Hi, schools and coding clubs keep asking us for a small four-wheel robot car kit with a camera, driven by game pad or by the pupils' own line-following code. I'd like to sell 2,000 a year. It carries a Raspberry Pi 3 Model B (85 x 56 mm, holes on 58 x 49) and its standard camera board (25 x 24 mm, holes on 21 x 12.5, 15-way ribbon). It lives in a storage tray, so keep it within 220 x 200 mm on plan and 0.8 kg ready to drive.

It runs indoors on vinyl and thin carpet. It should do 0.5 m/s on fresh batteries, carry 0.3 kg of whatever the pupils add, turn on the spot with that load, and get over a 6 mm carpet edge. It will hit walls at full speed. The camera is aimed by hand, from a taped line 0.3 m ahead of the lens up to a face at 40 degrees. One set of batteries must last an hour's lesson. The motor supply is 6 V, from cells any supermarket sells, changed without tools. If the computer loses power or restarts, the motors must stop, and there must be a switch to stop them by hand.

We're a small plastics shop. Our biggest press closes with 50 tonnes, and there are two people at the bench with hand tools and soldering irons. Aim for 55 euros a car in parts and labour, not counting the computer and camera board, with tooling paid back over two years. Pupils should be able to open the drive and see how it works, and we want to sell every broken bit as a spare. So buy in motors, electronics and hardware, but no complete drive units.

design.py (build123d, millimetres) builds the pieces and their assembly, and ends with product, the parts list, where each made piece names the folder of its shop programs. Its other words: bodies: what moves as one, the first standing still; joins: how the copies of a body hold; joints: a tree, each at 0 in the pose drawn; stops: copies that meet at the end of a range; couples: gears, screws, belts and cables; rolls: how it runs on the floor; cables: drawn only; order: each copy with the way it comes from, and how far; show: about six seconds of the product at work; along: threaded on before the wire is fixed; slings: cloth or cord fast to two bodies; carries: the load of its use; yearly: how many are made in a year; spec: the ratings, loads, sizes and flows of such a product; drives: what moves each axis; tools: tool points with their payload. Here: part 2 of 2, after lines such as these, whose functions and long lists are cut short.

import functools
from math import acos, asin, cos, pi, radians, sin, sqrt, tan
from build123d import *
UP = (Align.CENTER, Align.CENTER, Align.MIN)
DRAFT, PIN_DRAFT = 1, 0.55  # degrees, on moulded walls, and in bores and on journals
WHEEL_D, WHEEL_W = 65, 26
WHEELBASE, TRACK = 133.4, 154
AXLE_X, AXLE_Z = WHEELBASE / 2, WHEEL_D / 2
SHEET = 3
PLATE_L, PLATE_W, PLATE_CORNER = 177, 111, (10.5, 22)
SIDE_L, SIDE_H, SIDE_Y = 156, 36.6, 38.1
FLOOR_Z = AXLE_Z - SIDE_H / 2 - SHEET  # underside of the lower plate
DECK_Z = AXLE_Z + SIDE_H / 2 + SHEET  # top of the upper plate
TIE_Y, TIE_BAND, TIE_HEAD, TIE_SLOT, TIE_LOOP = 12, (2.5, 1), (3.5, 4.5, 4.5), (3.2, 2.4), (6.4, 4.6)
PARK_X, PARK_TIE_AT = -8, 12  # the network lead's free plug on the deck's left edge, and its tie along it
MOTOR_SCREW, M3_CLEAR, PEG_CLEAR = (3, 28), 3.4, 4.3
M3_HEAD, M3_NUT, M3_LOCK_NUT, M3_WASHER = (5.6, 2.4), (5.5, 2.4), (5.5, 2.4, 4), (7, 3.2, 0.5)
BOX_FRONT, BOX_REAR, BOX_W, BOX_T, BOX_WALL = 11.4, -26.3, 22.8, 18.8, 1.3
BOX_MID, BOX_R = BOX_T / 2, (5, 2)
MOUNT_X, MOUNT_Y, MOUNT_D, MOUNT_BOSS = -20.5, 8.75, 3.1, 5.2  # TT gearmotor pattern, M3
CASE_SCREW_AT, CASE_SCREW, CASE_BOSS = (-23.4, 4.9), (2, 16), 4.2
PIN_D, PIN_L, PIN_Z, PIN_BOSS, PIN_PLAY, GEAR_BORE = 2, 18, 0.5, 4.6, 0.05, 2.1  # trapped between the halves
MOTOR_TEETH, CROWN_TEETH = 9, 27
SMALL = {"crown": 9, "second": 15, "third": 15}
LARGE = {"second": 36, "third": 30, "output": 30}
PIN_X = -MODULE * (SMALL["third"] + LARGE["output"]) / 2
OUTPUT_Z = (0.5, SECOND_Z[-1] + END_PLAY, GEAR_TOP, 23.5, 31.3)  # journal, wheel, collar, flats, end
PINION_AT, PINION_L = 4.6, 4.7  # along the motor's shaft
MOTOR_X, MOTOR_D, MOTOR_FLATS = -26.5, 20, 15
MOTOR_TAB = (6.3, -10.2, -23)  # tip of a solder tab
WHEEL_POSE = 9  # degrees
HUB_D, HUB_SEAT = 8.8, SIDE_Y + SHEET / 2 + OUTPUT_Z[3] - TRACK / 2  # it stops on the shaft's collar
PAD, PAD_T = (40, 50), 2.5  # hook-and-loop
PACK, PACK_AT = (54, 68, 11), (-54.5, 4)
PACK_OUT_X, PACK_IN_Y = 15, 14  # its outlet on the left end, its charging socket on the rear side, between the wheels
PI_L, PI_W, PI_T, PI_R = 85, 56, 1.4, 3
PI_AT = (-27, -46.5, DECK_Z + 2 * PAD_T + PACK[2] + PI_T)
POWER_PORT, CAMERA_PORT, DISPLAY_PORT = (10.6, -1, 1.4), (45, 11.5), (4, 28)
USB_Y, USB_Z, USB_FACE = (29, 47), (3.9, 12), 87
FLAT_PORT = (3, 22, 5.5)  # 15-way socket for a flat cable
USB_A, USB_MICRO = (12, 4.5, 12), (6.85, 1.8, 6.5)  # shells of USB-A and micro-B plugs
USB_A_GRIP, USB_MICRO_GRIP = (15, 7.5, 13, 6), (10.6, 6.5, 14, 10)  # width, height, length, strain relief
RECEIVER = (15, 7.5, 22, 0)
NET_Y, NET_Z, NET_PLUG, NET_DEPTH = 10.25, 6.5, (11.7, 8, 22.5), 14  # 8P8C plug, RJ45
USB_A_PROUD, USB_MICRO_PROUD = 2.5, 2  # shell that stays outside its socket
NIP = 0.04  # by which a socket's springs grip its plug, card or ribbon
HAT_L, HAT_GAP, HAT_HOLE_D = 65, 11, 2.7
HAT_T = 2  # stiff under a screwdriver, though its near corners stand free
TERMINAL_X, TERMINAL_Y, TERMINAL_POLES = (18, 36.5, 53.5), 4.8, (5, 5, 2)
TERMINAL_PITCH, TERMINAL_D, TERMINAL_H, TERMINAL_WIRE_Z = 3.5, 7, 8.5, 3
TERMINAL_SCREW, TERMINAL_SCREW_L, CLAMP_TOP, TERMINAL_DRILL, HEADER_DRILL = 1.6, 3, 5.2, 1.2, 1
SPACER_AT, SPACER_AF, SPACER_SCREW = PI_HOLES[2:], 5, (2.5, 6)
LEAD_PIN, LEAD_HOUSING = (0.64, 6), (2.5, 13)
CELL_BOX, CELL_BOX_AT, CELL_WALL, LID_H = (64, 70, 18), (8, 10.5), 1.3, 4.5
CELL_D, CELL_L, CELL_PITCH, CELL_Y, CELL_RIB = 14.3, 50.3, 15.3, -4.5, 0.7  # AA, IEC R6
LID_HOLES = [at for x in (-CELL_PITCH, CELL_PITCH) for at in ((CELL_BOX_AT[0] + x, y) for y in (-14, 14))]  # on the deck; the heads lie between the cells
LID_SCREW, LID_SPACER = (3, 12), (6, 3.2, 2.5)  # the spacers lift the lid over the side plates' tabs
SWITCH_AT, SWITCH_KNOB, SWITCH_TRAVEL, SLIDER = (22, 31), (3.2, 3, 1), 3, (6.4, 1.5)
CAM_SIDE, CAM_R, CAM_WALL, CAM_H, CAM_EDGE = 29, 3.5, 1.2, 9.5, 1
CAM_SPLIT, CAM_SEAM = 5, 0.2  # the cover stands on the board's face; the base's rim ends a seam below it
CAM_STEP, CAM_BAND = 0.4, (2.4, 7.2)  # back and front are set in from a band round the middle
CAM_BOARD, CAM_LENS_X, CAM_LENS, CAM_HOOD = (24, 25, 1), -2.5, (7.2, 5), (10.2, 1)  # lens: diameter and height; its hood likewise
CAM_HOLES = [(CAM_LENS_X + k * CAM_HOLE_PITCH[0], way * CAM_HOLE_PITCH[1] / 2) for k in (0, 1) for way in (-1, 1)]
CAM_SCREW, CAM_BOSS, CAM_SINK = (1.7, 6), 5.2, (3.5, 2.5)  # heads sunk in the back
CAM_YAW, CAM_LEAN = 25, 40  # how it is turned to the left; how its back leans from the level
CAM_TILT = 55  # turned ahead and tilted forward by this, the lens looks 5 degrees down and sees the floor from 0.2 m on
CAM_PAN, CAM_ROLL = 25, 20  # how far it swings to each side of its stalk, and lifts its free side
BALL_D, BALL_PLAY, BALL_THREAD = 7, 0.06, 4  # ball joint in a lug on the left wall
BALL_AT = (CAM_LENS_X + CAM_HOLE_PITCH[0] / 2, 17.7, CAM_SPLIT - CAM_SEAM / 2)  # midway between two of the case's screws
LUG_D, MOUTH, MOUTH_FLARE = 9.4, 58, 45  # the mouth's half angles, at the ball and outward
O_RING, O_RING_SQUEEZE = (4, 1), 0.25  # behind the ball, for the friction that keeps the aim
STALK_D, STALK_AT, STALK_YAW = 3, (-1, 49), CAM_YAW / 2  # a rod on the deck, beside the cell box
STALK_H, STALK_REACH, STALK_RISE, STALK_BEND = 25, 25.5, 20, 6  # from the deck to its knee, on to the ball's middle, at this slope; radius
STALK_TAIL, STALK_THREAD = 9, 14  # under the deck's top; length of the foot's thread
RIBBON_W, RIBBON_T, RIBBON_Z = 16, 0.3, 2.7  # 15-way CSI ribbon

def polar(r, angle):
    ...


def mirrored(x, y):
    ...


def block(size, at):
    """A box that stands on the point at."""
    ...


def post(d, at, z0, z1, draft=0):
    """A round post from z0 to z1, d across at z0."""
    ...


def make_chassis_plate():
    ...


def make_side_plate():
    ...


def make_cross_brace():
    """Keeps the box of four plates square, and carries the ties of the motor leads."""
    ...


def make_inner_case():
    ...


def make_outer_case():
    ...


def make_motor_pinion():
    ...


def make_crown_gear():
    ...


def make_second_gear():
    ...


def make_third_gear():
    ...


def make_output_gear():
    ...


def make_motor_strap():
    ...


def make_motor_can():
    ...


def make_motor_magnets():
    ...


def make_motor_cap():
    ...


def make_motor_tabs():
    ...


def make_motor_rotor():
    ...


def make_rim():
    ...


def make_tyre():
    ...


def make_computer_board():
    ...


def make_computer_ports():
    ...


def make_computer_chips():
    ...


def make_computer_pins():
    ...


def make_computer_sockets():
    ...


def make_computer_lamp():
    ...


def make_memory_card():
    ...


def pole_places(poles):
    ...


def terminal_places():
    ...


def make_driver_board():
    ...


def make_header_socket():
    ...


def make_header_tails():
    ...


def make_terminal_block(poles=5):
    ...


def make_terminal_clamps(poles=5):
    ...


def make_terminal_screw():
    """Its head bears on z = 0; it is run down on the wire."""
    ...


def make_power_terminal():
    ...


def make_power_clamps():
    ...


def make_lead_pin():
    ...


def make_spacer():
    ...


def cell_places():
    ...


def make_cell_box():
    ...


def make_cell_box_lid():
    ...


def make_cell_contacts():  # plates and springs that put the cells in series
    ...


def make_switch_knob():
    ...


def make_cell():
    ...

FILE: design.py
def make_power_pack():
    with BuildPart() as pack:
        with BuildSketch(Plane.XZ):
            RectangleRounded(PACK[0], PACK[2], 5)
        extrude(amount=PACK[1] / 2, both=True)
        fillet(pack.faces().filter_by(Axis.Y).edges(), 1)
        with Locations((PACK_OUT_X, PACK[1] / 2, 0)):
            Box(USB_A[0], 2 * (USB_A[2] - USB_A_PROUD), USB_A[1] - NIP, mode=Mode.SUBTRACT)
        with Locations((-PACK[0] / 2, PACK_IN_Y, 0)):
            Box(2 * (USB_MICRO[2] - USB_MICRO_PROUD), USB_MICRO[0], USB_MICRO[1] - NIP, mode=Mode.SUBTRACT)
    return pack.part


@functools.cache
def make_pad():
    with BuildPart() as pad:
        with BuildSketch():
            RectangleRounded(*PAD, 3)
        extrude(amount=PAD_T)
    return pad.part


@functools.cache
def make_plug_shell(size):
    with BuildPart() as shell:
        with BuildSketch():
            RectangleRounded(*size[:2], 0.4)
        extrude(amount=size[2])
        add(block((size[0] - 0.6, size[1] / 2 - 0.3, size[2]), (0, size[1] / 4 - 0.15, size[2] / 4)), mode=Mode.SUBTRACT)
    return shell.part


@functools.cache
def make_plug_grip(size):
    width, height, length, relief = size
    with BuildPart() as grip:
        with BuildSketch():
            RectangleRounded(width, height, 0.35 * height)
        extrude(amount=-length)
        fillet(grip.faces().sort_by(Axis.Z)[0].edges(), 1.8)
        if relief:
            add(post(4, [(0, 0)], -length, -length - relief))
        for k in range(int(relief / 2.4)):  # ribs of the strain relief
            add(post(height - 0.3 - 0.35 * k, [(0, 0)], -length - 2.4 * k - 0.8, -length - 2.4 * k - 2.3))
    return grip.part


@functools.cache
def make_network_plug():
    """Its lead leaves at z = 0; the latch's tip stands on +y."""
    width, height, length = NET_PLUG
    with BuildPart() as plug:
        Box(width, height, length, align=UP)
        chamfer(plug.faces().sort_by(Axis.Z)[-1].edges(), 0.4)
        with BuildSketch(Plane.YZ):
            Polygon((height / 2, length - NET_DEPTH - 0.3), (height / 2, length - NET_DEPTH - 2.5), (height / 2 + 1.6, 2), (height / 2 + 2.4, 2), align=None)
        extrude(amount=1.6, both=True)
    return plug.part


# ---------------------------------------------------------------- camera
def camera_tray(inset, rim, z, edge=0):
    """A drafted block, set in from the case's outline, from a rim to z, where its edge is rounded."""
    with BuildPart(mode=Mode.PRIVATE) as tray:
        with BuildSketch(Plane.XY.offset(rim)):
            RectangleRounded(CAM_SIDE - 2 * inset, CAM_SIDE - 2 * inset, CAM_R - inset)
        extrude(amount=z - rim, taper=DRAFT)
        if edge:
            fillet(tray.faces().sort_by(Axis.Z)[0 if z < rim else -1].edges(), edge)
    return tray.part


def camera_bosses(z0, z1):
    """Four bosses, tied to the side walls, from the floor at z0 to the board at z1."""
    with BuildPart(mode=Mode.PRIVATE) as bosses:
        with BuildSketch(Plane.XY.offset(z1)):
            for x, y in CAM_HOLES:
                with Locations((x, y * 1.2)):
                    SlotCenterToCenter(0.4 * abs(y), CAM_BOSS, rotation=90)
        extrude(amount=z0 - z1, taper=-DRAFT)
    return bosses.part


def o_ring_y():
    """From the ball's middle back to the middle of the squeezed O-ring."""
    return sqrt(((BALL_D + O_RING[1]) / 2 - O_RING_SQUEEZE) ** 2 - (sum(O_RING) / 2) ** 2)


def ball_lug():
    """Both halves of the lug round the ball"""
    with BuildPart(mode=Mode.PRIVATE) as lug:
        with BuildSketch(Plane(BALL_AT)):
            Circle(LUG_D / 2)
            Rectangle(LUG_D, BALL_AT[1] - CAM_BOARD[1] / 2, align=(Align.CENTER, Align.MAX))
            split(bisect_by=Plane.YZ)
        revolve(axis=Axis(BALL_AT, (0, 1, 0)))
    return lug.part


def ball_socket():
    """The ball's seat, the O-ring's pocket behind it and the mouth for the stalk"""
    seat = (BALL_D + BALL_PLAY) / 2
    lip = Vector(polar(seat, radians(90 - MOUTH)))
    outside = lip + polar(LUG_D / 2, radians(90 - MOUTH_FLARE))
    with BuildPart(mode=Mode.PRIVATE) as socket:
        with BuildSketch(Plane(BALL_AT)):
            Circle(seat)
            Rectangle(O_RING[0] + 2 * O_RING[1], o_ring_y() + O_RING[1] / 2, align=(Align.CENTER, Align.MAX))  # its wall backs the ring
            Polygon((0, 0), lip, outside, (0, outside.Y), align=None)
            split(bisect_by=Plane.YZ)
        revolve(axis=Axis(BALL_AT, (0, 1, 0)))
    return socket.part


def camera_half(rim, band, face, board):
    """What base and cover share: the band from the rim, the narrower tray up to the face, half the lug, and bosses that reach the board."""
    floor = face + (CAM_WALL if face < rim else -CAM_WALL)
    with BuildPart(mode=Mode.PRIVATE) as half:
        add(camera_tray(0, rim, band))
        add(camera_tray(CAM_STEP, rim, face, CAM_EDGE))
        add(ball_lug())
        split(bisect_by=Plane.XY.offset(rim), keep=Keep.BOTTOM if face < rim else Keep.TOP)
        add(camera_tray(CAM_STEP + CAM_WALL, rim, floor, CAM_WALL / 2) - camera_bosses(face, board), mode=Mode.SUBTRACT)
        add(ball_socket(), mode=Mode.SUBTRACT)
    return half.part


@functools.cache
def make_camera_base():
    with BuildPart() as base:
        add(camera_half(CAM_SPLIT - CAM_SEAM, CAM_BAND[0], 0, CAM_SPLIT - CAM_BOARD[2]))
        add(block((4 * CAM_WALL, RIBBON_W + 1, CAM_SPLIT), (-CAM_SIDE / 2, 0, CAM_BAND[0] - CAM_SEAM)), mode=Mode.SUBTRACT)  # the ribbon's way
        add(post(CAM_SCREW[0] + 0.2, CAM_HOLES, 0, CAM_SPLIT, -PIN_DRAFT), mode=Mode.SUBTRACT)
        add(post(CAM_SINK[0], CAM_HOLES, CAM_SINK[1], 0, -DRAFT), mode=Mode.SUBTRACT)
    return base.part


@functools.cache
def make_camera_cover():
    with BuildPart() as cover:
        add(camera_half(CAM_SPLIT, CAM_BAND[1], CAM_H, CAM_SPLIT))
        add(post(CAM_HOOD[0], [(CAM_LENS_X, 0)], CAM_H, CAM_H + CAM_HOOD[1], 20))
        add(post(CAM_LENS[0] + 0.6, [(CAM_LENS_X, 0)], CAM_SPLIT, CAM_H + CAM_HOOD[1], PIN_DRAFT), mode=Mode.SUBTRACT)
        add(post(0.85 * CAM_SCREW[0], CAM_HOLES, CAM_SPLIT, CAM_H, PIN_DRAFT), mode=Mode.SUBTRACT)
    return cover.part


def make_camera_board():
    with BuildPart() as board:
        with BuildSketch(Plane.XY.offset(CAM_SPLIT)):
            RectangleRounded(*CAM_BOARD[:2], 2)
            with Locations(*CAM_HOLES):
                Circle(1.1, mode=Mode.SUBTRACT)
        extrude(amount=-CAM_BOARD[2])
    return board.part


def make_camera_lens():
    top = CAM_SPLIT + CAM_LENS[1]
    with BuildPart() as lens:
        add(block((8.5, 8.5, 3), (CAM_LENS_X, 0, CAM_SPLIT)))
        add(post(CAM_LENS[0], [(CAM_LENS_X, 0)], CAM_SPLIT, top))
        add(post(3.5, [(CAM_LENS_X, 0)], top, top - 0.7, 45), mode=Mode.SUBTRACT)
    return lens.part


def make_camera_socket():
    edge = -CAM_BOARD[0] / 2
    with BuildPart() as socket:
        add(block((5.5, 20.5, 2.6), (edge + 2.75, 0, CAM_SPLIT - CAM_BOARD[2] - 2.6)))
        with Locations((edge, 0, RIBBON_Z)):
            Box(8, RIBBON_W, RIBBON_T - NIP, mode=Mode.SUBTRACT)
        add(block((4, 8.5, 1.5), (6, 0, CAM_SPLIT)))  # socket of the sensor's tail
    return socket.part


def stalk_arm():
    """From the stalk's knee to its tip, which is screwed to the floor of the ball's hole."""
    return STALK_REACH - sqrt(BALL_D ** 2 - STALK_D ** 2) / 2 + BALL_THREAD


@functools.cache
def make_camera_stalk():
    """Stands on z, with the deck's top at z = 0, and bends toward -y; M3 at both ends"""
    reach, rise = polar(stalk_arm(), radians(STALK_RISE))
    with BuildPart() as stalk:
        with BuildLine(Plane.YZ) as path:
            FilletPolyline((0, -STALK_TAIL), (0, STALK_H), (-reach, STALK_H + rise), radius=STALK_BEND)
        with BuildSketch(Plane.XY.offset(-STALK_TAIL)):
            Circle(STALK_D / 2)
        sweep(path=path.line)
    return stalk.part


def make_camera_ball():
    """Its tapped hole opens toward -z"""
    with BuildPart() as ball:
        Sphere(BALL_D / 2)
        add(post(STALK_D, [(0, 0)], stalk_arm() - STALK_REACH, -BALL_D), mode=Mode.SUBTRACT)
    return ball.part


def make_ribbon():
    """The camera's flat cable as it lies, in the car's coordinates."""
    start, end = PI * Pos(*CAMERA_PORT, 1.5), CAMERA * Pos(4 - CAM_BOARD[0] / 2, 0, RIBBON_Z)
    up, down, across = Vector(0, 0, 1), end.x_axis.direction, end.y_axis.direction
    stations = [(start.position + up * (FLAT_PORT[2] - 1), (-1, 0, 0)), *RIBBON_WAY, (end.position - down * 8, across)]
    points = [Vector(p) for p, _ in stations]
    steps = [b - a for a, b in zip(points, points[1:])]
    ways = [up, *[(a.normalized() + b.normalized()).normalized() for a, b in zip(steps, steps[1:])], down]
    frames = [Plane(p, x_dir=Vector(width) - way * way.dot(Vector(width)), z_dir=way) for (p, width), way in zip(stations, ways)]
    corners = [(u * RIBBON_W / 2, v * RIBBON_T / 2) for u, v in ((-1, -1), (1, -1), (1, 1), (-1, 1))]
    runs = [sum(step.length for step in steps[:k]) for k in range(len(points))]
    rails = [Edge.make_spline([frame.from_local_coords(at) for frame in frames], [up, down], parameters=runs, scale=False) for at in corners]
    ends = [Face(Wire.make_polygon([rail @ t for rail in rails])) for t in (0, 1)]
    with BuildPart() as ribbon:
        add(Solid(Shell([*ends, *[Face.make_surface_from_curves(rails[k - 1], rails[k]) for k in range(4)]])))
        extrude(ends[0], amount=FLAT_PORT[2] - 1, dir=-up)
        extrude(ends[1], amount=8, dir=down)
    return ribbon.part


# ---------------------------------------------------------------- standard parts
@functools.cache
def make_screw(d, length, head_d, head_h, point=0):
    """Pan head with a cross recess; point is the length of a tapping screw's tip."""
    tip = (0.2, -length) if point else (0.38 * d, -length)
    with BuildPart() as screw:
        with BuildSketch(Plane.XZ):
            with BuildLine():
                Polyline((0, head_h), (0, -length), tip, (d / 2, (point or 0.12 * d) - length), (d / 2, 0), (head_d / 2, 0), (head_d / 2, 0.45 * head_h))
                ThreePointArc((head_d / 2, 0.45 * head_h), (0.42 * head_d, 0.8 * head_h), (0.28 * head_d, head_h))
                Line((0.28 * head_d, head_h), (0, head_h))
            make_face()
        revolve(axis=Axis.Z)
        with Locations((0, 0, head_h)):
            for turn in (0, 90):
                Box(0.5 * head_d, 0.12 * head_d, 1.2 * head_h, rotation=(0, 0, turn), mode=Mode.SUBTRACT)
    return screw.part


@functools.cache
def make_nut(d, flats, height, overall=0):
    """height is that of its hexagon; a lock nut has a collar up to overall."""
    with BuildPart() as nut:
        Cylinder(0.578 * flats, height, align=UP)
        chamfer(nut.edges().filter_by(GeomType.CIRCLE), 0.07 * flats)
        with BuildSketch():
            RegularPolygon(flats / 2, 6, major_radius=False)
            Circle(d / 2, mode=Mode.SUBTRACT)
        extrude(amount=height, mode=Mode.INTERSECT)
        if overall:
            with BuildSketch(Plane.XZ):  # collar with the nylon ring
                Polygon((d / 2, height), (0.47 * flats, height), (0.47 * flats, overall - 0.4), (0.4 * flats, overall), (d / 2, overall), align=None)
            revolve(axis=Axis.Z)
    return nut.part


@functools.cache
def make_sleeve(outside, bore, height):
    """A washer or a plain spacer."""
    with BuildPart() as sleeve:
        Cylinder(outside / 2, height, align=UP)
        Hole(bore / 2)
    return sleeve.part


def make_o_ring():
    with BuildPart() as ring:
        Torus(sum(O_RING) / 2, O_RING[1] / 2)
    return ring.part


@functools.cache
def make_cable_tie():
    """Drawn tight round the brace, which it touches at x = 0, and four leads."""
    width, thickness = TIE_BAND
    with BuildPart() as tie:
        with BuildSketch(Plane.XZ) as loop:
            with Locations((TIE_LOOP[0] / 2, 0)):
                RectangleRounded(TIE_LOOP[0] + 2 * thickness, TIE_LOOP[1] + 2 * thickness, thickness)
                Rectangle(*TIE_LOOP, mode=Mode.SUBTRACT)
            fillet(loop.vertices().filter_by_position(Axis.X, TIE_LOOP[0], TIE_LOOP[0]).filter_by_position(Axis.Y, -TIE_LOOP[1] / 2, TIE_LOOP[1] / 2), 1.2)
        extrude(amount=width / 2, both=True)
        Box(*TIE_HEAD, align=(Align.MAX, Align.CENTER, Align.CENTER))
    return tie.part


def make_plug_tie():
    """Drawn tight round the deck's edge and the plug that stands on it; its head is under the deck, at z = 0"""
    width, thickness = TIE_BAND
    room = NET_PLUG[1], SHEET + NET_PLUG[0]
    with BuildPart() as tie:
        with BuildSketch(Plane.YZ):
            with Locations((0, room[1] / 2)):
                RectangleRounded(room[0] + 2 * thickness, room[1] + 2 * thickness, thickness)
                Rectangle(*room, mode=Mode.SUBTRACT)
        extrude(amount=width / 2, both=True)
        Box(*TIE_HEAD[::-1], align=(Align.CENTER, Align.CENTER, Align.MAX))
    return tie.part


@functools.cache
def make_gear_pin():
    with BuildPart() as pin:
        Cylinder(PIN_D / 2, PIN_L, align=UP)
        chamfer(pin.edges().filter_by(GeomType.CIRCLE), 0.2)
    return pin.part


# ---------------------------------------------------------------- places
CORNERS = {"front right": (1, -1), "rear right": (-1, -1), "rear left": (-1, 1), "front left": (1, 1)}
BOXES = [Plane((x * AXLE_X, y * (SIDE_Y + SHEET / 2), AXLE_Z), x_dir=(x, 0, 0), z_dir=(0, y, 0)).location for x, y in CORNERS.values()]
MOTORS = [box * Plane((MOTOR_X, 0, BOX_MID), x_dir=(0, 1, 0), z_dir=(1, 0, 0)).location for box in BOXES]
WHEELS = [box * Location((0, 0, OUTPUT_Z[3] - HUB_SEAT), WHEEL_POSE + 90 - 90 * x) for box, (x, _) in zip(BOXES, CORNERS.values())]
STAGES = {"third": -LARGE["output"] / SMALL["third"], "second": -LARGE["third"] / SMALL["second"], "crown": -LARGE["second"] / SMALL["crown"], "rotor": -CROWN_TEETH / MOTOR_TEETH}
THIRD_POSE = WHEEL_POSE * STAGES["third"]
SECOND_POSE = THIRD_POSE * STAGES["second"]
CROWN_POSE = SECOND_POSE * STAGES["crown"]
ROTOR_POSE = CROWN_POSE * STAGES["rotor"] + 90 / MOTOR_TEETH

PI = Location(PI_AT, 90)
TERMINALS = [PI * Pos(x, TERMINAL_Y, HAT_GAP + HAT_T) for x in TERMINAL_X]
LEAD_POLES = [terminal * Location((pole_places(5)[k][0], 1.2 - LEAD_PIN[1], TERMINAL_WIRE_Z), (-90, 0, 180)) for terminal in TERMINALS[:2] for k in (0, 1, 3, 4)]
CELLS = Pos(*CELL_BOX_AT, DECK_Z + LID_SPACER[2])
POWER_PACK = Pos(*PACK_AT, DECK_Z + PAD_T + PACK[2] / 2)
STALK = Location((*STALK_AT, DECK_Z), STALK_YAW)
BALL = STALK * Location((0, 0, STALK_H), (90 - STALK_RISE, 0, 0)) * Pos(0, 0, STALK_REACH)
CAMERA = Location(BALL.position, CAM_YAW) * Rot(0, CAM_LEAN, 0) * Pos(-Vector(BALL_AT))
PADS = [Pos(*PACK_AT, DECK_Z), Pos(PACK_AT[0], PI_AT[1] + PI_L / 2, DECK_Z + PAD_T + PACK[2])]
MICRO_PLUG_AT = PI * Pos(POWER_PORT) * Location((0, -USB_MICRO_PROUD, 0), (-90, 0, 0))
NET_PLUGS = [PI * Plane((USB_FACE + NET_PLUG[2] - NET_DEPTH, NET_Y, NET_Z), x_dir=(0, -1, 0), z_dir=(-1, 0, 0)).location,
             Plane((PARK_X, (PLATE_W - NET_PLUG[1]) / 2, DECK_Z + NET_PLUG[0] / 2), x_dir=(0, 0, 1), z_dir=(-1, 0, 0)).location]
A_PLUGS = [POWER_PACK * Location((PACK_OUT_X, PACK[1] / 2 + USB_A_PROUD, 0), (90, 0, 0)), PI * Plane((USB_FACE + USB_A_PROUD, USB_Y[0], USB_Z[1]), x_dir=(0, 1, 0), z_dir=(-1, 0, 0)).location]
RIBBON_WAY = [  # its middle, and the way that its width runs
    ((-38.5, -2.1, 78.2), (-1, 0, 0)), ((-38.5, -3.7, 78.8), (-1, 0, 0)), ((-38.5, -6.5, 78.8), (-1, 0, 0)), ((-38.5, -11, 78.7), (-1, 0, 0)), ((-38.5, -19, 78.6), (-1, 0, 0)),
    ((-38.5, -30, 78.4), (-1, 0, 0)), ((-38.5, -38.5, 78.5), (-1, 0, 0.05)),
    ((-38.5, -46, 79.3), (-1, 0, 0.15)), ((-38, -51, 82), (-1, 0, 0.2)), ((-37.3, -52.8, 87), (-1, 0, 0.2)), ((-36, -52.2, 93.5), (-1, 0, 0.2)), ((-34, -48.3, 100.5), (-1, 0.1, 0.2)),
    ((-31, -40.5, 107.4), (-1, 0.2, 0.2)), ((-26.8, -30.3, 112), (-0.9, 0.3, 0.1)), ((-21.8, -18.9, 113), (-0.88, 0.5, 0)), ((-16.7, -9.3, 110.2), (-0.7, 0.7, 0)), ((-10.3, -1.8, 105), (-0.52, 0.85, 0))]

if __name__ == "__main__":
    motor_screw, case_screw = make_screw(*MOTOR_SCREW, *M3_HEAD), make_screw(*CASE_SCREW, 3.8, 1.66, 1.6)
    spacer_screw, camera_screw = make_screw(*SPACER_SCREW, 5, 2.1), make_screw(*CAM_SCREW, 3.2, 1.41, 1.36)
    lid_screw, lock_nut, over = make_screw(*LID_SCREW, *M3_HEAD), make_nut(MOTOR_SCREW[0], *M3_LOCK_NUT), Rot(180, 0, 0)
    assembly = Compound(children=[
        *[Pos(0, 0, z) * make_chassis_plate() for z in (FLOOR_Z, DECK_Z - SHEET)],  # Chassis plate
        *[Location((0, y + SHEET / 2, AXLE_Z), (90, 0, 0)) * make_side_plate() for y in (-SIDE_Y, SIDE_Y)],  # Side plate
        Plane((-SHEET / 2, 0, AXLE_Z), x_dir=(0, 1, 0), z_dir=(1, 0, 0)).location * make_cross_brace(),  # Cross brace-1
        *[Pos(-SHEET / 2, y, AXLE_Z) * make_cable_tie() for y in (-TIE_Y, TIE_Y)],  # Cable tie
        *[box * make_inner_case() for box in BOXES],  # Inner case
        *[box * make_outer_case() for box in BOXES],  # Outer case
        *[box * Pos(PIN_X, 0, PIN_Z) * make_gear_pin() for box in BOXES],  # Gear pin
        *[box * Rot(0, 0, WHEEL_POSE) * make_output_gear() for box in BOXES],  # Output gear
        *[box * Location((PIN_X, 0, 0), THIRD_POSE + 180 / SMALL["third"]) * make_third_gear() for box in BOXES],  # Third gear
        *[box * Rot(0, 0, SECOND_POSE) * make_second_gear() for box in BOXES],  # Second gear
        *[box * Location((PIN_X, 0, 0), CROWN_POSE + 180 / SMALL["crown"]) * make_crown_gear() for box in BOXES],  # Crown gear
        *[motor * Location((0, 0, PINION_AT), ROTOR_POSE) * make_motor_pinion() for motor in MOTORS],  # Motor pinion
        *[motor * Rot(0, 0, ROTOR_POSE) * make_motor_rotor() for motor in MOTORS],  # Motor rotor
        *[motor * make_motor_can() for motor in MOTORS],  # Motor can
        *[motor * make_motor_magnets() for motor in MOTORS],  # Motor magnets
        *[motor * make_motor_cap() for motor in MOTORS],  # Motor end cap
        *[motor * make_motor_tabs() for motor in MOTORS],  # Motor tabs
        *[box * make_motor_strap() for box in BOXES],  # Motor strap
        *[box * Pos(*at, BOX_T) * case_screw for box in BOXES for at in mirrored(*CASE_SCREW_AT)],  # Case screw
        *[box * Pos(*at, BOX_T) * motor_screw for box in BOXES for at in mirrored(MOUNT_X, MOUNT_Y)],  # Motor screw
        *[box * Pos(*at, -SHEET) * over * lock_nut for box in BOXES for at in mirrored(MOUNT_X, MOUNT_Y)],  # Motor nut
        *[wheel * make_rim() for wheel in WHEELS],  # Rim
        *[wheel * make_tyre() for wheel in WHEELS],  # Tyre
        *[pad * make_pad() for pad in PADS],  # Pad
        POWER_PACK * make_power_pack(),  # Power pack-1
        PI * make_computer_board(),  # Computer board-1
        PI * make_computer_ports(),  # Computer ports-1
        PI * make_computer_chips(),  # Computer chips-1
        PI * make_computer_pins(),  # Computer pins-1
        PI * make_computer_sockets(),  # Computer flat sockets-1
        PI * make_computer_lamp(),  # Computer lamp-1
        PI * make_memory_card(),  # Memory card-1
        PI * Pos(0, 0, HAT_GAP) * make_driver_board(),  # Driver board-1
        PI * make_header_socket(),  # Header socket-1
        PI * make_header_tails(),  # Header tails-1
        *[terminal * make_terminal_block() for terminal in TERMINALS[:2]],  # Motor terminal
        *[terminal * make_terminal_clamps() for terminal in TERMINALS[:2]],  # Motor terminal clamps
        TERMINALS[2] * make_power_terminal(),  # Power terminal-1
        TERMINALS[2] * make_power_clamps(),  # Power terminal clamps-1
        *[PI * Pos(*at, HAT_GAP + HAT_T + TERMINAL_WIRE_Z + LEAD_PIN[0] / 2 + TERMINAL_SCREW_L) * make_terminal_screw() for at in terminal_places()],  # Terminal screw
        *[pole * make_lead_pin() for pole in LEAD_POLES],  # Lead pin
        *[PI * Pos(*at, 0) * make_spacer() for at in SPACER_AT],  # Spacer
        *[PI * place * spacer_screw for at in SPACER_AT for place in (Pos(*at, -PI_T) * over, Pos(*at, HAT_GAP + HAT_T))],  # Spacer screw
        CELLS * make_cell_box(),  # Cell box-1
        CELLS * make_cell_box_lid(),  # Cell box lid-1
        *[Pos(*at, DECK_Z) * make_sleeve(*LID_SPACER) for at in LID_HOLES],  # Lid spacer
        *[Pos(*at, CELLS.position.Z + CELL_WALL) * lid_screw for at in LID_HOLES],  # Lid screw
        *[Pos(*at, DECK_Z - SHEET) * over * lock_nut for at in LID_HOLES],  # Lid nut
        CELLS * make_cell_contacts(),  # Cell contacts-1
        CELLS * make_switch_knob(),  # Switch knob-1
        *[CELLS * Location((x, CELL_Y - (-1) ** k * CELL_L / 2, CELL_WALL + CELL_D / 2), (-90 * (-1) ** k, 0, 0)) * make_cell() for k, x in enumerate(cell_places())],  # Cell
        MICRO_PLUG_AT * make_plug_shell(USB_MICRO),  # Micro-B shell-1
        MICRO_PLUG_AT * make_plug_grip(USB_MICRO_GRIP),  # Micro-B grip-1
        A_PLUGS[0] * make_plug_shell(USB_A),  # USB-A shell-1
        A_PLUGS[0] * make_plug_grip(USB_A_GRIP),  # USB-A grip-1
        A_PLUGS[1] * make_plug_shell(USB_A),  # Receiver shell-1
        A_PLUGS[1] * make_plug_grip(RECEIVER),  # Receiver-1
        *[plug * make_network_plug() for plug in NET_PLUGS],  # Network plug
        Pos(PARK_X - PARK_TIE_AT, (PLATE_W - NET_PLUG[1]) / 2, DECK_Z - SHEET) * make_plug_tie(),  # Plug tie-1
        STALK * make_camera_stalk(),  # Camera stalk-1
        *[STALK * Pos(0, 0, z) * make_sleeve(*M3_WASHER) for z in (0, -SHEET - M3_WASHER[2])],  # Stalk washer
        STALK * Pos(0, 0, M3_WASHER[2]) * make_nut(STALK_D, *M3_NUT),  # Stalk nut-1
        STALK * Pos(0, 0, -SHEET - M3_WASHER[2]) * over * lock_nut,  # Stalk lock nut-1
        BALL * make_camera_ball(),  # Camera ball-1
        CAMERA * Pos(BALL_AT) * Location((0, -o_ring_y(), 0), (90, 0, 0)) * make_o_ring(),  # Friction ring-1
        CAMERA * make_camera_base(),  # Camera base-1
        CAMERA * make_camera_cover(),  # Camera cover-1
        CAMERA * make_camera_board(),  # Camera board-1
        CAMERA * make_camera_lens(),  # Camera lens-1
        CAMERA * make_camera_socket(),  # Camera socket-1
        *[CAMERA * Pos(*at, CAM_SINK[1]) * over * camera_screw for at in CAM_HOLES],  # Camera screw
        Location() * make_ribbon(),  # Camera ribbon-1
    ])


# ---------------------------------------------------------------- product
GEARS = {"third": "Third gear", "second": "Second gear", "crown": "Crown gear", "rotor": "Motor pinion"}
MOTOR = "brushed DC motor 130, 3-6 V, 9000 rpm, 1.2 A stalled, knurled 2 mm shaft out of both ends"  # the knurl is drawn plain
COMPUTER = "single-board computer Raspberry Pi 3 Model B, 5 V 2.5 A"
CELL_HOLDER = "battery holder with lid and switch 4 x AA, 70 x 64 x 18, 6 V, four fixing holes in the lid"
CAMERA_MODULE = "camera module v2, 8 megapixels, 25 x 24, 3.3 V"
PAD_RECEIVER = "USB-A wireless receiver for a game pad, 2.4 GHz, 5 V"
HEADER = "40-way HAT socket strip, two rows at 2.54 mm"
TERMINAL = "terminal block, {} poles, pcb 3.5 mm, 1 mm2, 125 V, 8 A"
MICRO_PLUG, A_PLUG = "USB plug, micro-B, moulded on its cable, 2.4 A", "USB plug, USB-A, moulded on its cable, 2.4 A"


def copies(name, *numbers):
    return [f"{name}-{n}" for n in numbers]


def pair(name, n):
    return copies(name, 2 * n - 1, 2 * n)


def point(place, at=(0, 0, 0)):
    return [round(v, 3) for v in (place * Pos(*at)).position]


def heading(place, way=(0, 0, 1)):
    return [round(v, 4) for v in (place * Pos(*way)).position - place.position]


def put(names, way=None, travel=30, **more):
    return {"put": [names] if isinstance(names, str) else names, **({"from": way, "travel": travel} if way else {}), **more}


def cable(d, finish, start, first, way, end, last):
    """A cable on the frame from start to end, through the points of its way."""
    points = [Vector(p) for p in (start, *way, end)]
    between = [((b - a).normalized() + (c - b).normalized()).normalized() for a, b, c in zip(points, points[1:], points[2:])]
    return {"d": d, "finish": finish, "through": [["frame", [round(v, 2) for v in p], [round(v, 3) for v in t]] for p, t in zip(points, (first, *between, last))]}


bodies, joints, couples, drives, joins, gearmotors = {"frame": []}, [], [], [], [], []
for n, (corner, box, motor) in enumerate(zip(CORNERS, BOXES, MOTORS), 1):
    out, back = heading(box), heading(box, (-1, 0, 0))
    axes = {"wheel": (point(box), out), "third": (point(box, (PIN_X, 0, 0)), out), "second": (point(box), out), "crown": (point(box, (PIN_X, 0, 0)), out), "rotor": (point(motor), heading(motor))}
    bodies[f"{corner} wheel"] = [f"Output gear-{n}", f"Rim-{n}", f"Tyre-{n}"]
    bodies.update({f"{corner} {stage}": [f"{name}-{n}"] for stage, name in GEARS.items()})
    bodies[f"{corner} rotor"].append(f"Motor rotor-{n}")
    joints += [{"name": f"{corner} {stage}", "type": "hinge", "on": "frame", "moves": f"{corner} {stage}", "at": at, "axis": axis} for stage, (at, axis) in axes.items()]
    for (before, meshes), (stage, name) in zip([("wheel", "Output gear"), *GEARS.items()], GEARS.items()):
        couples.append({"follows": f"{corner} {stage}", "drive": f"{corner} {before}", "ratio": STAGES[stage], "between": [f"{name}-{n}", f"{meshes}-{n}"]})
    drives.append({"joint": f"{corner} wheel", "by": [f"Motor can-{n}", f"Motor rotor-{n}"], "rated": 0.04, "peak": 0.08, "speed": 1125, "brake": False})
    joins += [[f"Motor pinion-{n}", f"Motor rotor-{n}", "press"], [f"Motor strap-{n}", f"Inner case-{n}", "snap"],
              [f"Motor strap-{n}", f"Outer case-{n}", "snap"], [f"Rim-{n}", f"Output gear-{n}", "press"],
              [f"Tyre-{n}", f"Rim-{n}", "press"]]  # the tyre is stretched over the lips and grips by its own tension
    gearmotors.append([
        {"group": f"motor {n}", "steps": [put([f"Motor {part}-{n}" for part in ("can", "magnets", "end cap", "tabs", "rotor")]), put(f"Motor pinion-{n}", heading(motor), 10)]},
        {"group": f"gearmotor {n}", "steps": [  # gears and bores are greased before the case is shut
            put(f"Inner case-{n}"), *[put(name, out) for name in (f"Gear pin-{n}", f"Crown gear-{n}", f"Second gear-{n}", f"@motor {n}", f"Third gear-{n}", f"Output gear-{n}", f"Outer case-{n}")],
            put(pair("Case screw", n), out), put(f"Motor strap-{n}", back, 40)]},
        {"group": f"wheel {n}", "steps": [put(f"Rim-{n}"), put(f"Tyre-{n}", out)]}])
bodies["switch"] = ["Switch knob-1"]
joints.append({"name": "motor switch", "type": "slide", "on": "frame", "moves": "switch", "at": point(CELLS, (*SWITCH_AT, CELL_BOX[2])), "axis": [1, 0, 0], "range": [-SWITCH_TRAVEL, 0],
               "holds_by": ["Switch knob-1", "Cell box-1"]})  # by the switch's own detent, which is not drawn
bodies["camera"] = [*[f"Camera {part}-1" for part in ("base", "cover", "board", "lens", "socket")], *copies("Camera screw", 1, 2, 3, 4), "Friction ring-1"]

joints.append({"name": "camera", "type": "ball", "on": "frame", "moves": "camera", "at": point(BALL), "axis": heading(CAMERA, (0, 1, 0)),
               "range": {"tilt": [-CAM_ROLL, 0], "lean": [CAM_YAW - STALK_YAW - CAM_PAN, CAM_YAW - STALK_YAW + CAM_PAN], "turn": [0, CAM_TILT]}, "holds_by": ["Friction ring-1", "Camera ball-1"]})
joins += [[plate, side, "snap"] for plate in copies("Chassis plate", 1, 2) for side in copies("Side plate", 1, 2)]
joins += [["Camera ball-1", "Camera stalk-1", "glue"]]  # epoxy locks the ball's thread, and cures before the ball goes into its socket
joins += [[tie, "Cross brace-1", "tie"] for tie in copies("Cable tie", 1, 2)]
joins += [["Plug tie-1", name, "tie"] for name in ("Network plug-2", "Chassis plate-2")]
# For a change of cells the micro-B plug is pulled and drawn out from under the motor leads; the cell box then slides off its lid to the right, under the camera and the motor leads, and turns over on its own long leads
# Each half of a pad sticks by its own adhesive, and the two part by hand; a pad is drawn as one piece
joins += [[a, b, "glue"] for a, b in (("Pad-1", "Chassis plate-2"), ("Pad-1", "Power pack-1"), ("Pad-2", "Power pack-1"), ("Pad-2", "Computer board-1"))]
joins += [[name, "Driver board-1", "solder"] for name in ("Header tails-1", "Motor terminal clamps-1", "Motor terminal clamps-2", "Power terminal clamps-1")]
# Plugs and card are held by their sockets' springs, the network plug and the ribbon by latches, and all come out by hand
joins += [[a, b, "press"] for a, b in (
    ("Header socket-1", "Computer pins-1"), ("Memory card-1", "Computer ports-1"), ("Micro-B shell-1", "Computer ports-1"), ("USB-A shell-1", "Power pack-1"),
    ("Receiver shell-1", "Computer ports-1"), ("Network plug-1", "Computer ports-1"), ("Camera ribbon-1", "Computer flat sockets-1"), ("Camera ribbon-1", "Camera socket-1"))]
joins += [[f"Computer {part}-1", "Computer board-1", "solder"] for part in ("lamp", "pins", "chips")]

ABOVE, BELOW, AHEAD, LEFT, RIGHT = [0, 0, 1], [0, 0, -1], [1, 0, 0], [0, 1, 0], [0, -1, 0]
sides = [{"group": f"{side} side", "steps": [put(f"Side plate-{k}"), *[step for n in units for step in (
    put(f"@gearmotor {n}", out), put(pair("Motor screw", n), out, 35), put(pair("Motor nut", n), inward, 10))]]}
    for k, side, units, out, inward in ((1, "right", (1, 2), RIGHT, LEFT), (2, "left", (3, 4), LEFT, RIGHT))]
order = [
    *[group for unit in gearmotors for group in unit], *sides,
    {"group": "driver", "steps": [put("Driver board-1"), put(["Header socket-1", "Header tails-1"], BELOW, 15),
                                  *[put([f"Motor terminal-{n}", f"Motor terminal clamps-{n}"], ABOVE, 15) for n in (1, 2)], put(["Power terminal-1", "Power terminal clamps-1"], ABOVE, 15)]},
    {"group": "camera module", "steps": [put(["Camera board-1", "Camera lens-1", "Camera socket-1"]), put("Camera ribbon-1", heading(CAMERA, (-1, 0, 0)), 6)]},
    {"group": "stalk", "steps": [put("Camera stalk-1"), put("Camera ball-1", heading(BALL), 10), put("Stalk nut-1", BELOW, 15)]},
    {"group": "camera", "steps": [put("Camera base-1"), *[put(name, heading(CAMERA), 15) for name in ("@camera module", "Friction ring-1", "@stalk", "Camera cover-1")],
                                  put(copies("Camera screw", 1, 2, 3, 4), heading(CAMERA, (0, 0, -1)), 15)]},
    {"group": "computer", "steps": [put([f"Computer {part}-1" for part in ("board", "ports", "chips", "pins", "flat sockets", "lamp")]), put("Memory card-1", RIGHT, 20),
                                    put(copies("Spacer", 1, 2), ABOVE, 20), put(copies("Spacer screw", 1, 3), BELOW, 10)]},
    {"group": "cell box", "steps": [put(["Cell box-1", "Cell contacts-1", "Switch knob-1"]), put(copies("Cell", 1, 2, 3, 4), BELOW, 20)]},
    # The camera's ribbon is latched into the computer while that socket lies open
    {"group": "deck", "steps": [put("Chassis plate-2"), put(copies("Lid spacer", 1, 2, 3, 4), ABOVE, 10), put("Cell box lid-1", ABOVE, 10),
                                put(copies("Lid screw", 1, 2, 3, 4), ABOVE, 20), put(copies("Lid nut", 1, 2, 3, 4), BELOW, 10),
                                *[put(name, ABOVE) for name in ("Pad-1", "Power pack-1", "Pad-2", "@computer", "Stalk washer-1")], put("@camera", ABOVE, 50),
                                put("Stalk washer-2", BELOW, 10), put("Stalk lock nut-1", BELOW, 10)]},
    # Each motor comes with its two leads soldered on; they are led through the windows and the servo opening before the deck goes on
    put("Chassis plate-1"), put("@right side", ABOVE, 20), put("@left side", ABOVE, 20), put("Cross brace-1", ABOVE, 50),
    put(copies("Cable tie", 1, 2), in_place="tied"), put("@deck", ABOVE, 20),
    *[put(f"@wheel {n}", heading(box), 20) for n, box in enumerate(BOXES, 1)],
    put("Network plug-2", LEFT, 20), put("Plug tie-1", in_place="tied"), put("@cell box", RIGHT, 105),
    # The driver board comes in from the rear, under the ribbon's bow
    put("@driver", path=[[0, 0, 7], [-75, 0, 0]]), put(copies("Spacer screw", 2, 4), ABOVE, 10),
    # The leads are clamped once the board is fast, with the ribbon's bow held aside. The terminals come with their screws, which are only run down here
    *[put(f"Lead pin-{k + 1}", AHEAD, 10) for k in range(8)], put(copies("Terminal screw", *range(1, sum(TERMINAL_POLES) + 1)), ABOVE, 10),
    put(["Micro-B shell-1", "Micro-B grip-1"], AHEAD, 10), put(["USB-A shell-1", "USB-A grip-1"], LEFT, 12),
    put(["Receiver shell-1", "Receiver-1"], LEFT, 12), put("Network plug-1", LEFT, 20)]

# Motor rail, 6 V, 4.8 A at most with all four stalled: four AA cells, the cell box's slide switch (the stop), two 0.5 mm2 leads, terminal J4,
#   resettable fuse F1 against shorts (holds 2.6 A, trips at 5 A), reverse-polarity FET Q1.
#   Front right motor: bridge Q11 to Q23, J2 poles 1 and 2.   Rear right motor: bridge Q31 to Q43, J2 poles 4 and 5.
#   Rear left motor: bridge Q51 to Q63, J3 poles 1 and 2.     Front left motor: bridge Q71 to Q83, J3 poles 4 and 5.
#   Red leads go to poles 1 and 4, and with plus on them all four wheels run ahead: the left motors have red on the other tab than the right ones.
#   Each bridge bears 2 A without a break, into a red and a black 0.35 mm2 lead; a motor stalls at 1.2 A. The bridges brake by shorting; there are no encoders.
# Logic rail, 5 V, 2.4 A: power pack, black USB lead, the computer's micro-B socket, and on to the game pad's receiver. The pack is charged in place, from the rear.
# Driver logic, 3.3 V, 20 mA: regulator U2, for the PWM chip U1, which drives the bridges' gates. It draws on the motor rail through D2 or on the computer's 5 V through D3,
#   so that U1 keeps its supply when the motors start or reverse. The lamp D1 shows the motor rail.
#   Header J1 carries 5 V, ground, I2C and the run line GPIO26. U1's outputs are on only while the computer holds that line high: if it loses power or resets, all motors stop.
# Camera, 3.3 V, 0.25 A: the computer's CSI socket, through the 15-way ribbon.
# Red lead: a network lead for loading programs; while the car drives, a releasable tie holds its free plug to the deck
LEAD_D = 1.6
LEAD_ARCHES = [  # over the cell box and down through the servo opening
    [(4, -35.5, 88.5), (27, -30, 85), (43.3, -21, 76.5), (45.3, -8.8, 58), (45, -7, 50)], [(4, -32.5, 90), (27, -27.5, 86.5), (43.7, -18, 76.5), (47.5, -7, 58), (47.5, -6, 50)],
    [(4, -26, 86), (27, -24, 82.5), (44.5, -15, 75.5), (50, -6.5, 58), (50, -6, 50)], [(4, -22.5, 86.5), (27, -21, 82.5), (44.5, -12.5, 76), (46, -3.5, 58), (46, -3, 50)],
    [(4, -18.5, 87.5), (27, -18, 84), (45, -10, 76), (49, -2.5, 58), (49, -2, 50)], [(4, -15.5, 86.5), (27, -15, 82), (44.5, -7.5, 75.5), (45, 0.5, 58), (45, 1, 50)],
    [(4, -11.5, 85), (27, -12, 81), (45, -5, 75.5), (48.5, 2.5, 58), (49, 3, 50)], [(4, -9, 87), (27, -9.5, 82), (45.5, -2.5, 75), (56, 2, 57), (62, 2, 48)]]
LEAD_RUNS = [  # between the plates: front (1) or rear motor, upper (1) or lower tab, and the way back from the servo opening
    (1, 1, [(38, -7, 40)]), (1, -1, [(42, -7, 34)]), (-1, -1, [(45, -4.5, 31.5)]), (-1, 1, [(38, -3, 39)]),
    (-1, -1, [(43, 0.5, 32)]), (-1, 1, [(38, 2, 39)]), (1, 1, [(40, 5.5, 38.5)]), (1, -1, [(56, 5, 35)])]
cables = []
for k, (pole, arch, (end, level, run)) in enumerate(zip(LEAD_POLES, LEAD_ARCHES, LEAD_RUNS)):
    motor = MOTORS[k // 2]
    tab = max((point(motor, (x, *MOTOR_TAB[1:])) for x in (-MOTOR_TAB[0], MOTOR_TAB[0])), key=lambda at: level * at[2])
    side, x, z, lane = 1 if tab[1] > 0 else -1, SHEET / 2 + LEAD_D + 0.1 + end * 0.85, AXLE_Z + level * 0.85, 3 + end
    tied = [(24, side * lane, z + level), (x + 7, side * lane, z), (x + 1.8, side * (lane + 2.2), z), *[(x, side * (TIE_Y + along), z) for along in (-1, 1.5, 4)]]
    fan = [(7, side * 23.5, z + level), (14.8, side * 31, tab[2] - level)] if end > 0 else [(-1, side * 24, z + level), (-14, side * 31, tab[2] - level)]
    cables.append(cable(LEAD_D, "black rubber" if k % 2 else "#d8283c rubber", point(pole, (0, 0, -LEAD_HOUSING[1])), AHEAD, [*arch, *run, *tied, (x + end * 0.7, side * (TIE_Y + 7.5), z), *fan], tab, heading(motor, (0, 1, 0))))
CELL_LEADS = [  # from the cell box's near corner to the power terminal, with a loop of slack behind the camera
    ("#d8283c rubber", (-17, -24.5, 59), [(-18.5, -29.3, 64), (-18.5, -28.6, 71), (-19.5, -24, 76.5), (-20.8, -10, 76), (-21, 10, 75.5), (-21.2, 22, 75.7), (-21, 29, 78.5),
                                          (-17, 31, 84), (-11, 28.5, 87), (-7.5, 22, 86), (-9, 15, 85), (-15, 10.3, 85.3), (-22, 8.8, 86.5)]),
    ("black rubber", (-21, -24.5, 59), [(-22, -28.8, 64), (-22, -28, 71), (-22.5, -23, 76), (-23, -10, 75.8), (-23, 10, 75.4), (-23.5, 26, 75.6), (-22, 35, 75.8),
                                        (-17, 35, 79.3), (-12.5, 27, 79.3), (-11.5, 17, 78), (-13, 9, 81), (-17.5, 5.3, 85), (-23, 5.2, 86.7)])]
for (finish, start, way), (x, _) in zip(CELL_LEADS, pole_places(2)[::-1]):
    cables.append(cable(LEAD_D, finish, start, [0, -0.9, 0.44], way, point(TERMINALS[2], (x, -1.8, TERMINAL_WIRE_Z)), [-1, 0, 0]))
# The USB lead lies on the cell box, under the motor leads, where the camera doesn't see it when it looks at the line
cables.append(cable(3.3, "black rubber", point(MICRO_PLUG_AT, (0, 0, -sum(USB_MICRO_GRIP[2:]))), AHEAD,
                    [(19, -32.1, 75.2), (29.3, -21.9, 76.4), (33, -7.9, 76.4), (33.5, 6, 76.4), (31, 20, 77), (17, 38.5, 76.5), (0.5, 56, 75.5), (-15.5, 69.3, 70), (-31, 71, 64.5)],
                    point(A_PLUGS[0], (0, 0, -sum(USB_A_GRIP[2:]))), RIGHT))
cables.append(cable(4.4, "#e0405a rubber", point(NET_PLUGS[0]), LEFT,
                    [(-37, 60, 81.5), (-34, 65.5, 96), (-28.5, 66, 110), (-17.5, 66, 122), (-1.5, 65, 128), (15.5, 64, 125.5), (27.5, 63, 116.5), (34, 61, 103.5), (33.5, 59, 90), (27, 57, 79), (19.5, 55, 70), (9.5, 54, 62.5), (-1, 53, 59.9)],
                    point(NET_PLUGS[1]), [-1, 0, 0]))


def made(folder, material, finish, **more):
    return {"folder": folder, "material": material, "finish": finish, **more}


def bought(name, material, finish, grams, **more):
    return {"bought": name, "material": material, "finish": finish, "grams": grams, **more}


def clamp_threads(poles):
    return [{"male": False, "d": TERMINAL_SCREW, "pitch": 0.35, "from": [x, y, TERMINAL_WIRE_Z + 1], "to": [x, y, CLAMP_TOP]} for x, y in pole_places(poles)]


GREY, BLACK, WHITE = "#62645f plastic", "#1b1b1c plastic", "#efeee6 plastic"
product = {
    "name": "Four-wheel camera robot car",
    "yearly": 2000,
    "pieces": {
        "Chassis plate": made("chassis_plate", "ABS", BLACK),
        "Side plate": made("side_plate", "ABS", BLACK),
        "Cross brace": made("cross_brace", "ABS", BLACK),
        "Inner case": made("inner_case", "ABS", BLACK),
        "Outer case": made("outer_case", "ABS", BLACK),
        "Output gear": made("output_gear", "acetal (POM)", WHITE),
        "Third gear": made("third_gear", "PA6", WHITE),
        "Second gear": made("second_gear", "acetal (POM)", WHITE),
        "Crown gear": made("crown_gear", "PA6", WHITE),
        "Motor pinion": made("motor_pinion", "acetal (POM)", WHITE),
        "Motor strap": made("motor_strap", "PET", "clear", flexible=True),
        "Rim": made("rim", "ABS", GREY),
        "Tyre": made("tyre", "rubber NR", "black rubber"),
        "Driver board": made("driver_board", "FR4", "#1d4478 plastic"),
        "Camera stalk": made("camera_stalk", "stainless steel 304", "stainless steel"),
        "Camera base": made("camera_base", "ABS", BLACK),
        "Camera cover": made("camera_cover", "PC", "clear"),
        "Gear pin": {"bought": f"ISO2338 {PIN_D}x{PIN_L}"},
        "Case screw": {"bought": "TAPPING {}x{}".format(*CASE_SCREW)},
        "Motor screw": {"bought": "ISO7045 M{}x{}".format(*MOTOR_SCREW)},
        "Motor nut": {"bought": "ISO10511 M3"},
        "Spacer screw": {"bought": "ISO7045 M{}x{}".format(*SPACER_SCREW)},
        "Camera screw": {"bought": "TAPPING {}x{}".format(*CAM_SCREW)},
        "Lid screw": {"bought": "ISO7045 M{}x{}".format(*LID_SCREW)},
        "Lid nut": {"bought": "ISO10511 M3"},
        "Stalk nut": {"bought": "ISO4032 M3"},
        "Stalk lock nut": {"bought": "ISO10511 M3"},
        "Stalk washer": {"bought": "ISO7089 M3"},
        "Friction ring": {"bought": "ORING {}x{}".format(*O_RING)},
        "Camera ball": bought(f"steel ball {BALL_D} with a blind M3 thread, polished", "stainless steel 316", "stainless steel", 1.2,
                              threads=[{"male": False, "d": STALK_D, "pitch": 0.5, "from": [0, 0, round(stalk_arm() - STALK_REACH - BALL_THREAD, 2)], "to": [0, 0, round(stalk_arm() - STALK_REACH, 2)]}]),
        "Lid spacer": bought("round spacer M3 x 2.5, bore 3.2, outside 6, nylon", "nylon", BLACK, 0.06),
        "Motor can": bought(MOTOR, "zinc steel", "zinc steel", 5.5),
        "Motor magnets": bought(MOTOR, "ferrite", "dark grey paint", 4.5),
        "Motor end cap": bought(MOTOR, "nylon", BLACK, 1.2),
        "Motor tabs": bought(MOTOR, "brass", "brass", 0.04),
        "Motor rotor": bought(MOTOR, "steel, copper", "steel", 6),
        "Cable tie": bought("cable tie 2.5 x 100, cut short", "nylon", BLACK, 0.1),
        "Plug tie": bought("releasable cable tie 2.5 x 100, cut short", "nylon", BLACK, 0.2),
        "Pad": bought("self-adhesive hook-and-loop pad 40 x 50", "nylon", BLACK, 2.5),
        "Power pack": bought("USB power pack 5 V 2.4 A, lithium 3000 mAh, with protection board and thermistor", "ABS", BLACK, 75),
        "Computer board": bought(COMPUTER, "FR4", "#2c8a4b plastic", 18),
        "Computer ports": bought(COMPUTER, "steel", "nickel", 18),
        "Computer chips": bought(COMPUTER, "epoxy", BLACK, 4),
        "Computer pins": bought(COMPUTER, "brass", "gold", 1.5),
        "Computer flat sockets": bought(COMPUTER, "nylon", "#e6dcc4 plastic", 1.2),
        "Computer lamp": bought(COMPUTER, "epoxy", "#ff2020 plastic", 0.01),
        "Memory card": bought("microSD card 16 GB", "epoxy", "#38383a plastic", 0.3),
        "Header socket": bought(HEADER, "pbt", BLACK, 2.5),
        "Header tails": bought(HEADER, "phosphor bronze", "tin", 0.8),
        "Motor terminal": bought(TERMINAL.format(5), "pa66", "#3d8fd0 plastic", 0.9),
        "Motor terminal clamps": bought(TERMINAL.format(5), "brass", "tin", 1.3, threads=clamp_threads(5)),
        "Power terminal": bought(TERMINAL.format(2), "pa66", "#3d8fd0 plastic", 0.4),
        "Power terminal clamps": bought(TERMINAL.format(2), "brass", "tin", 0.5, threads=clamp_threads(2)),
        "Terminal screw": bought("slotted clamp screw M1.6 x 3 of the terminal blocks", "zinc steel", "zinc steel", 0.1,
                                 threads=[{"male": True, "d": TERMINAL_SCREW, "pitch": 0.35, "from": [0, 0, 0], "to": [0, 0, -TERMINAL_SCREW_L]}]),
        "Lead pin": bought("crimp pin 0.64 mm in a one-way 2.54 mm housing, 3 A", "brass, nylon", BLACK, 0.2),
        "Spacer": bought("hexagon standoff M2.5 x 11, female-female, 5 across flats, brass", "brass", "nickel", 1.5,
                         threads=[{"male": False, "d": 2.5, "pitch": 0.45, "from": [0, 0, 0], "to": [0, 0, HAT_GAP]}]),
        "Cell box": bought(CELL_HOLDER, "ABS", BLACK, 16),
        "Cell box lid": bought(CELL_HOLDER, "ABS", BLACK, 7),
        "Cell contacts": bought(CELL_HOLDER, "spring steel", "nickel", 4),
        "Switch knob": bought(CELL_HOLDER, "ABS", BLACK, 0.1),
        "Cell": {"bought": "CELL AA", "grams": 23},
        "Micro-B shell": bought(MICRO_PLUG, "stainless steel 304", "nickel", 0.3),
        "Micro-B grip": bought(MICRO_PLUG, "pvc", BLACK, 2),
        "USB-A shell": bought(A_PLUG, "stainless steel 304", "nickel", 1.3),
        "USB-A grip": bought(A_PLUG, "pvc", BLACK, 3),
        "Receiver shell": bought(PAD_RECEIVER, "stainless steel 304", "nickel", 1.3),
        "Receiver": bought(PAD_RECEIVER, "ABS", "#c9b9a0 plastic", 1.5),
        "Network plug": bought("RJ45 plug 8P8C, crimped on its patch lead", "PC", "clear", 1.5),
        "Camera board": bought(CAMERA_MODULE, "FR4", "#2c8a4b plastic", 1.6),
        "Camera lens": bought(CAMERA_MODULE, "PC, glass", BLACK, 0.9),
        "Camera socket": bought(CAMERA_MODULE, "nylon", "#e6dcc4 plastic", 0.5),
        "Camera ribbon": bought("flat flexible cable, 15 ways at 1 mm, 150 long", "PET, copper", "#f1ece0 plastic", 1.2, flexible=True),
    },
    "bodies": bodies,
    "joins": joins,
    "joints": joints,
    "stops": [{"joint": "motor switch", "at": end, "between": ["Switch knob-1", "Cell box-1"]} for end in (-SWITCH_TRAVEL, 0)],
    "slings": [["Camera ribbon-1", "frame", "camera"]],  # a limp band, latched at both ends, whose bow takes up the tilt
    "couples": couples,
    "drives": drives,
    "rolls": {"along": AHEAD, "wheels": [[f"{corner} wheel", f"Tyre-{n}"] for n, corner in enumerate(CORNERS, 1)]},
    "tools": [{"on": "Chassis plate-2", "at": [AXLE_X, 0, DECK_Z], "payload_kg": 0.3}],
    "carries": [{"on": ["Chassis plate-2"], "newtons": 3}],
    "cables": cables,
    "order": order,
    "show": [{"move": {"camera.lean": CAM_YAW, "camera.turn": CAM_TILT}, "seconds": 1}, {"move": {"roll": 300}, "seconds": 1.8}, {"move": {"roll": -100}, "seconds": 2.2}, {"move": {"roll": 0}, "seconds": 1},
             {"move": {"motor switch": -SWITCH_TRAVEL}, "seconds": 0.4}],
    "spec": {"grams": 720, "volts": 6, "size": [WHEELBASE + WHEEL_D, TRACK + WHEEL_W, None]},  # the mass is an estimate from its parts
}
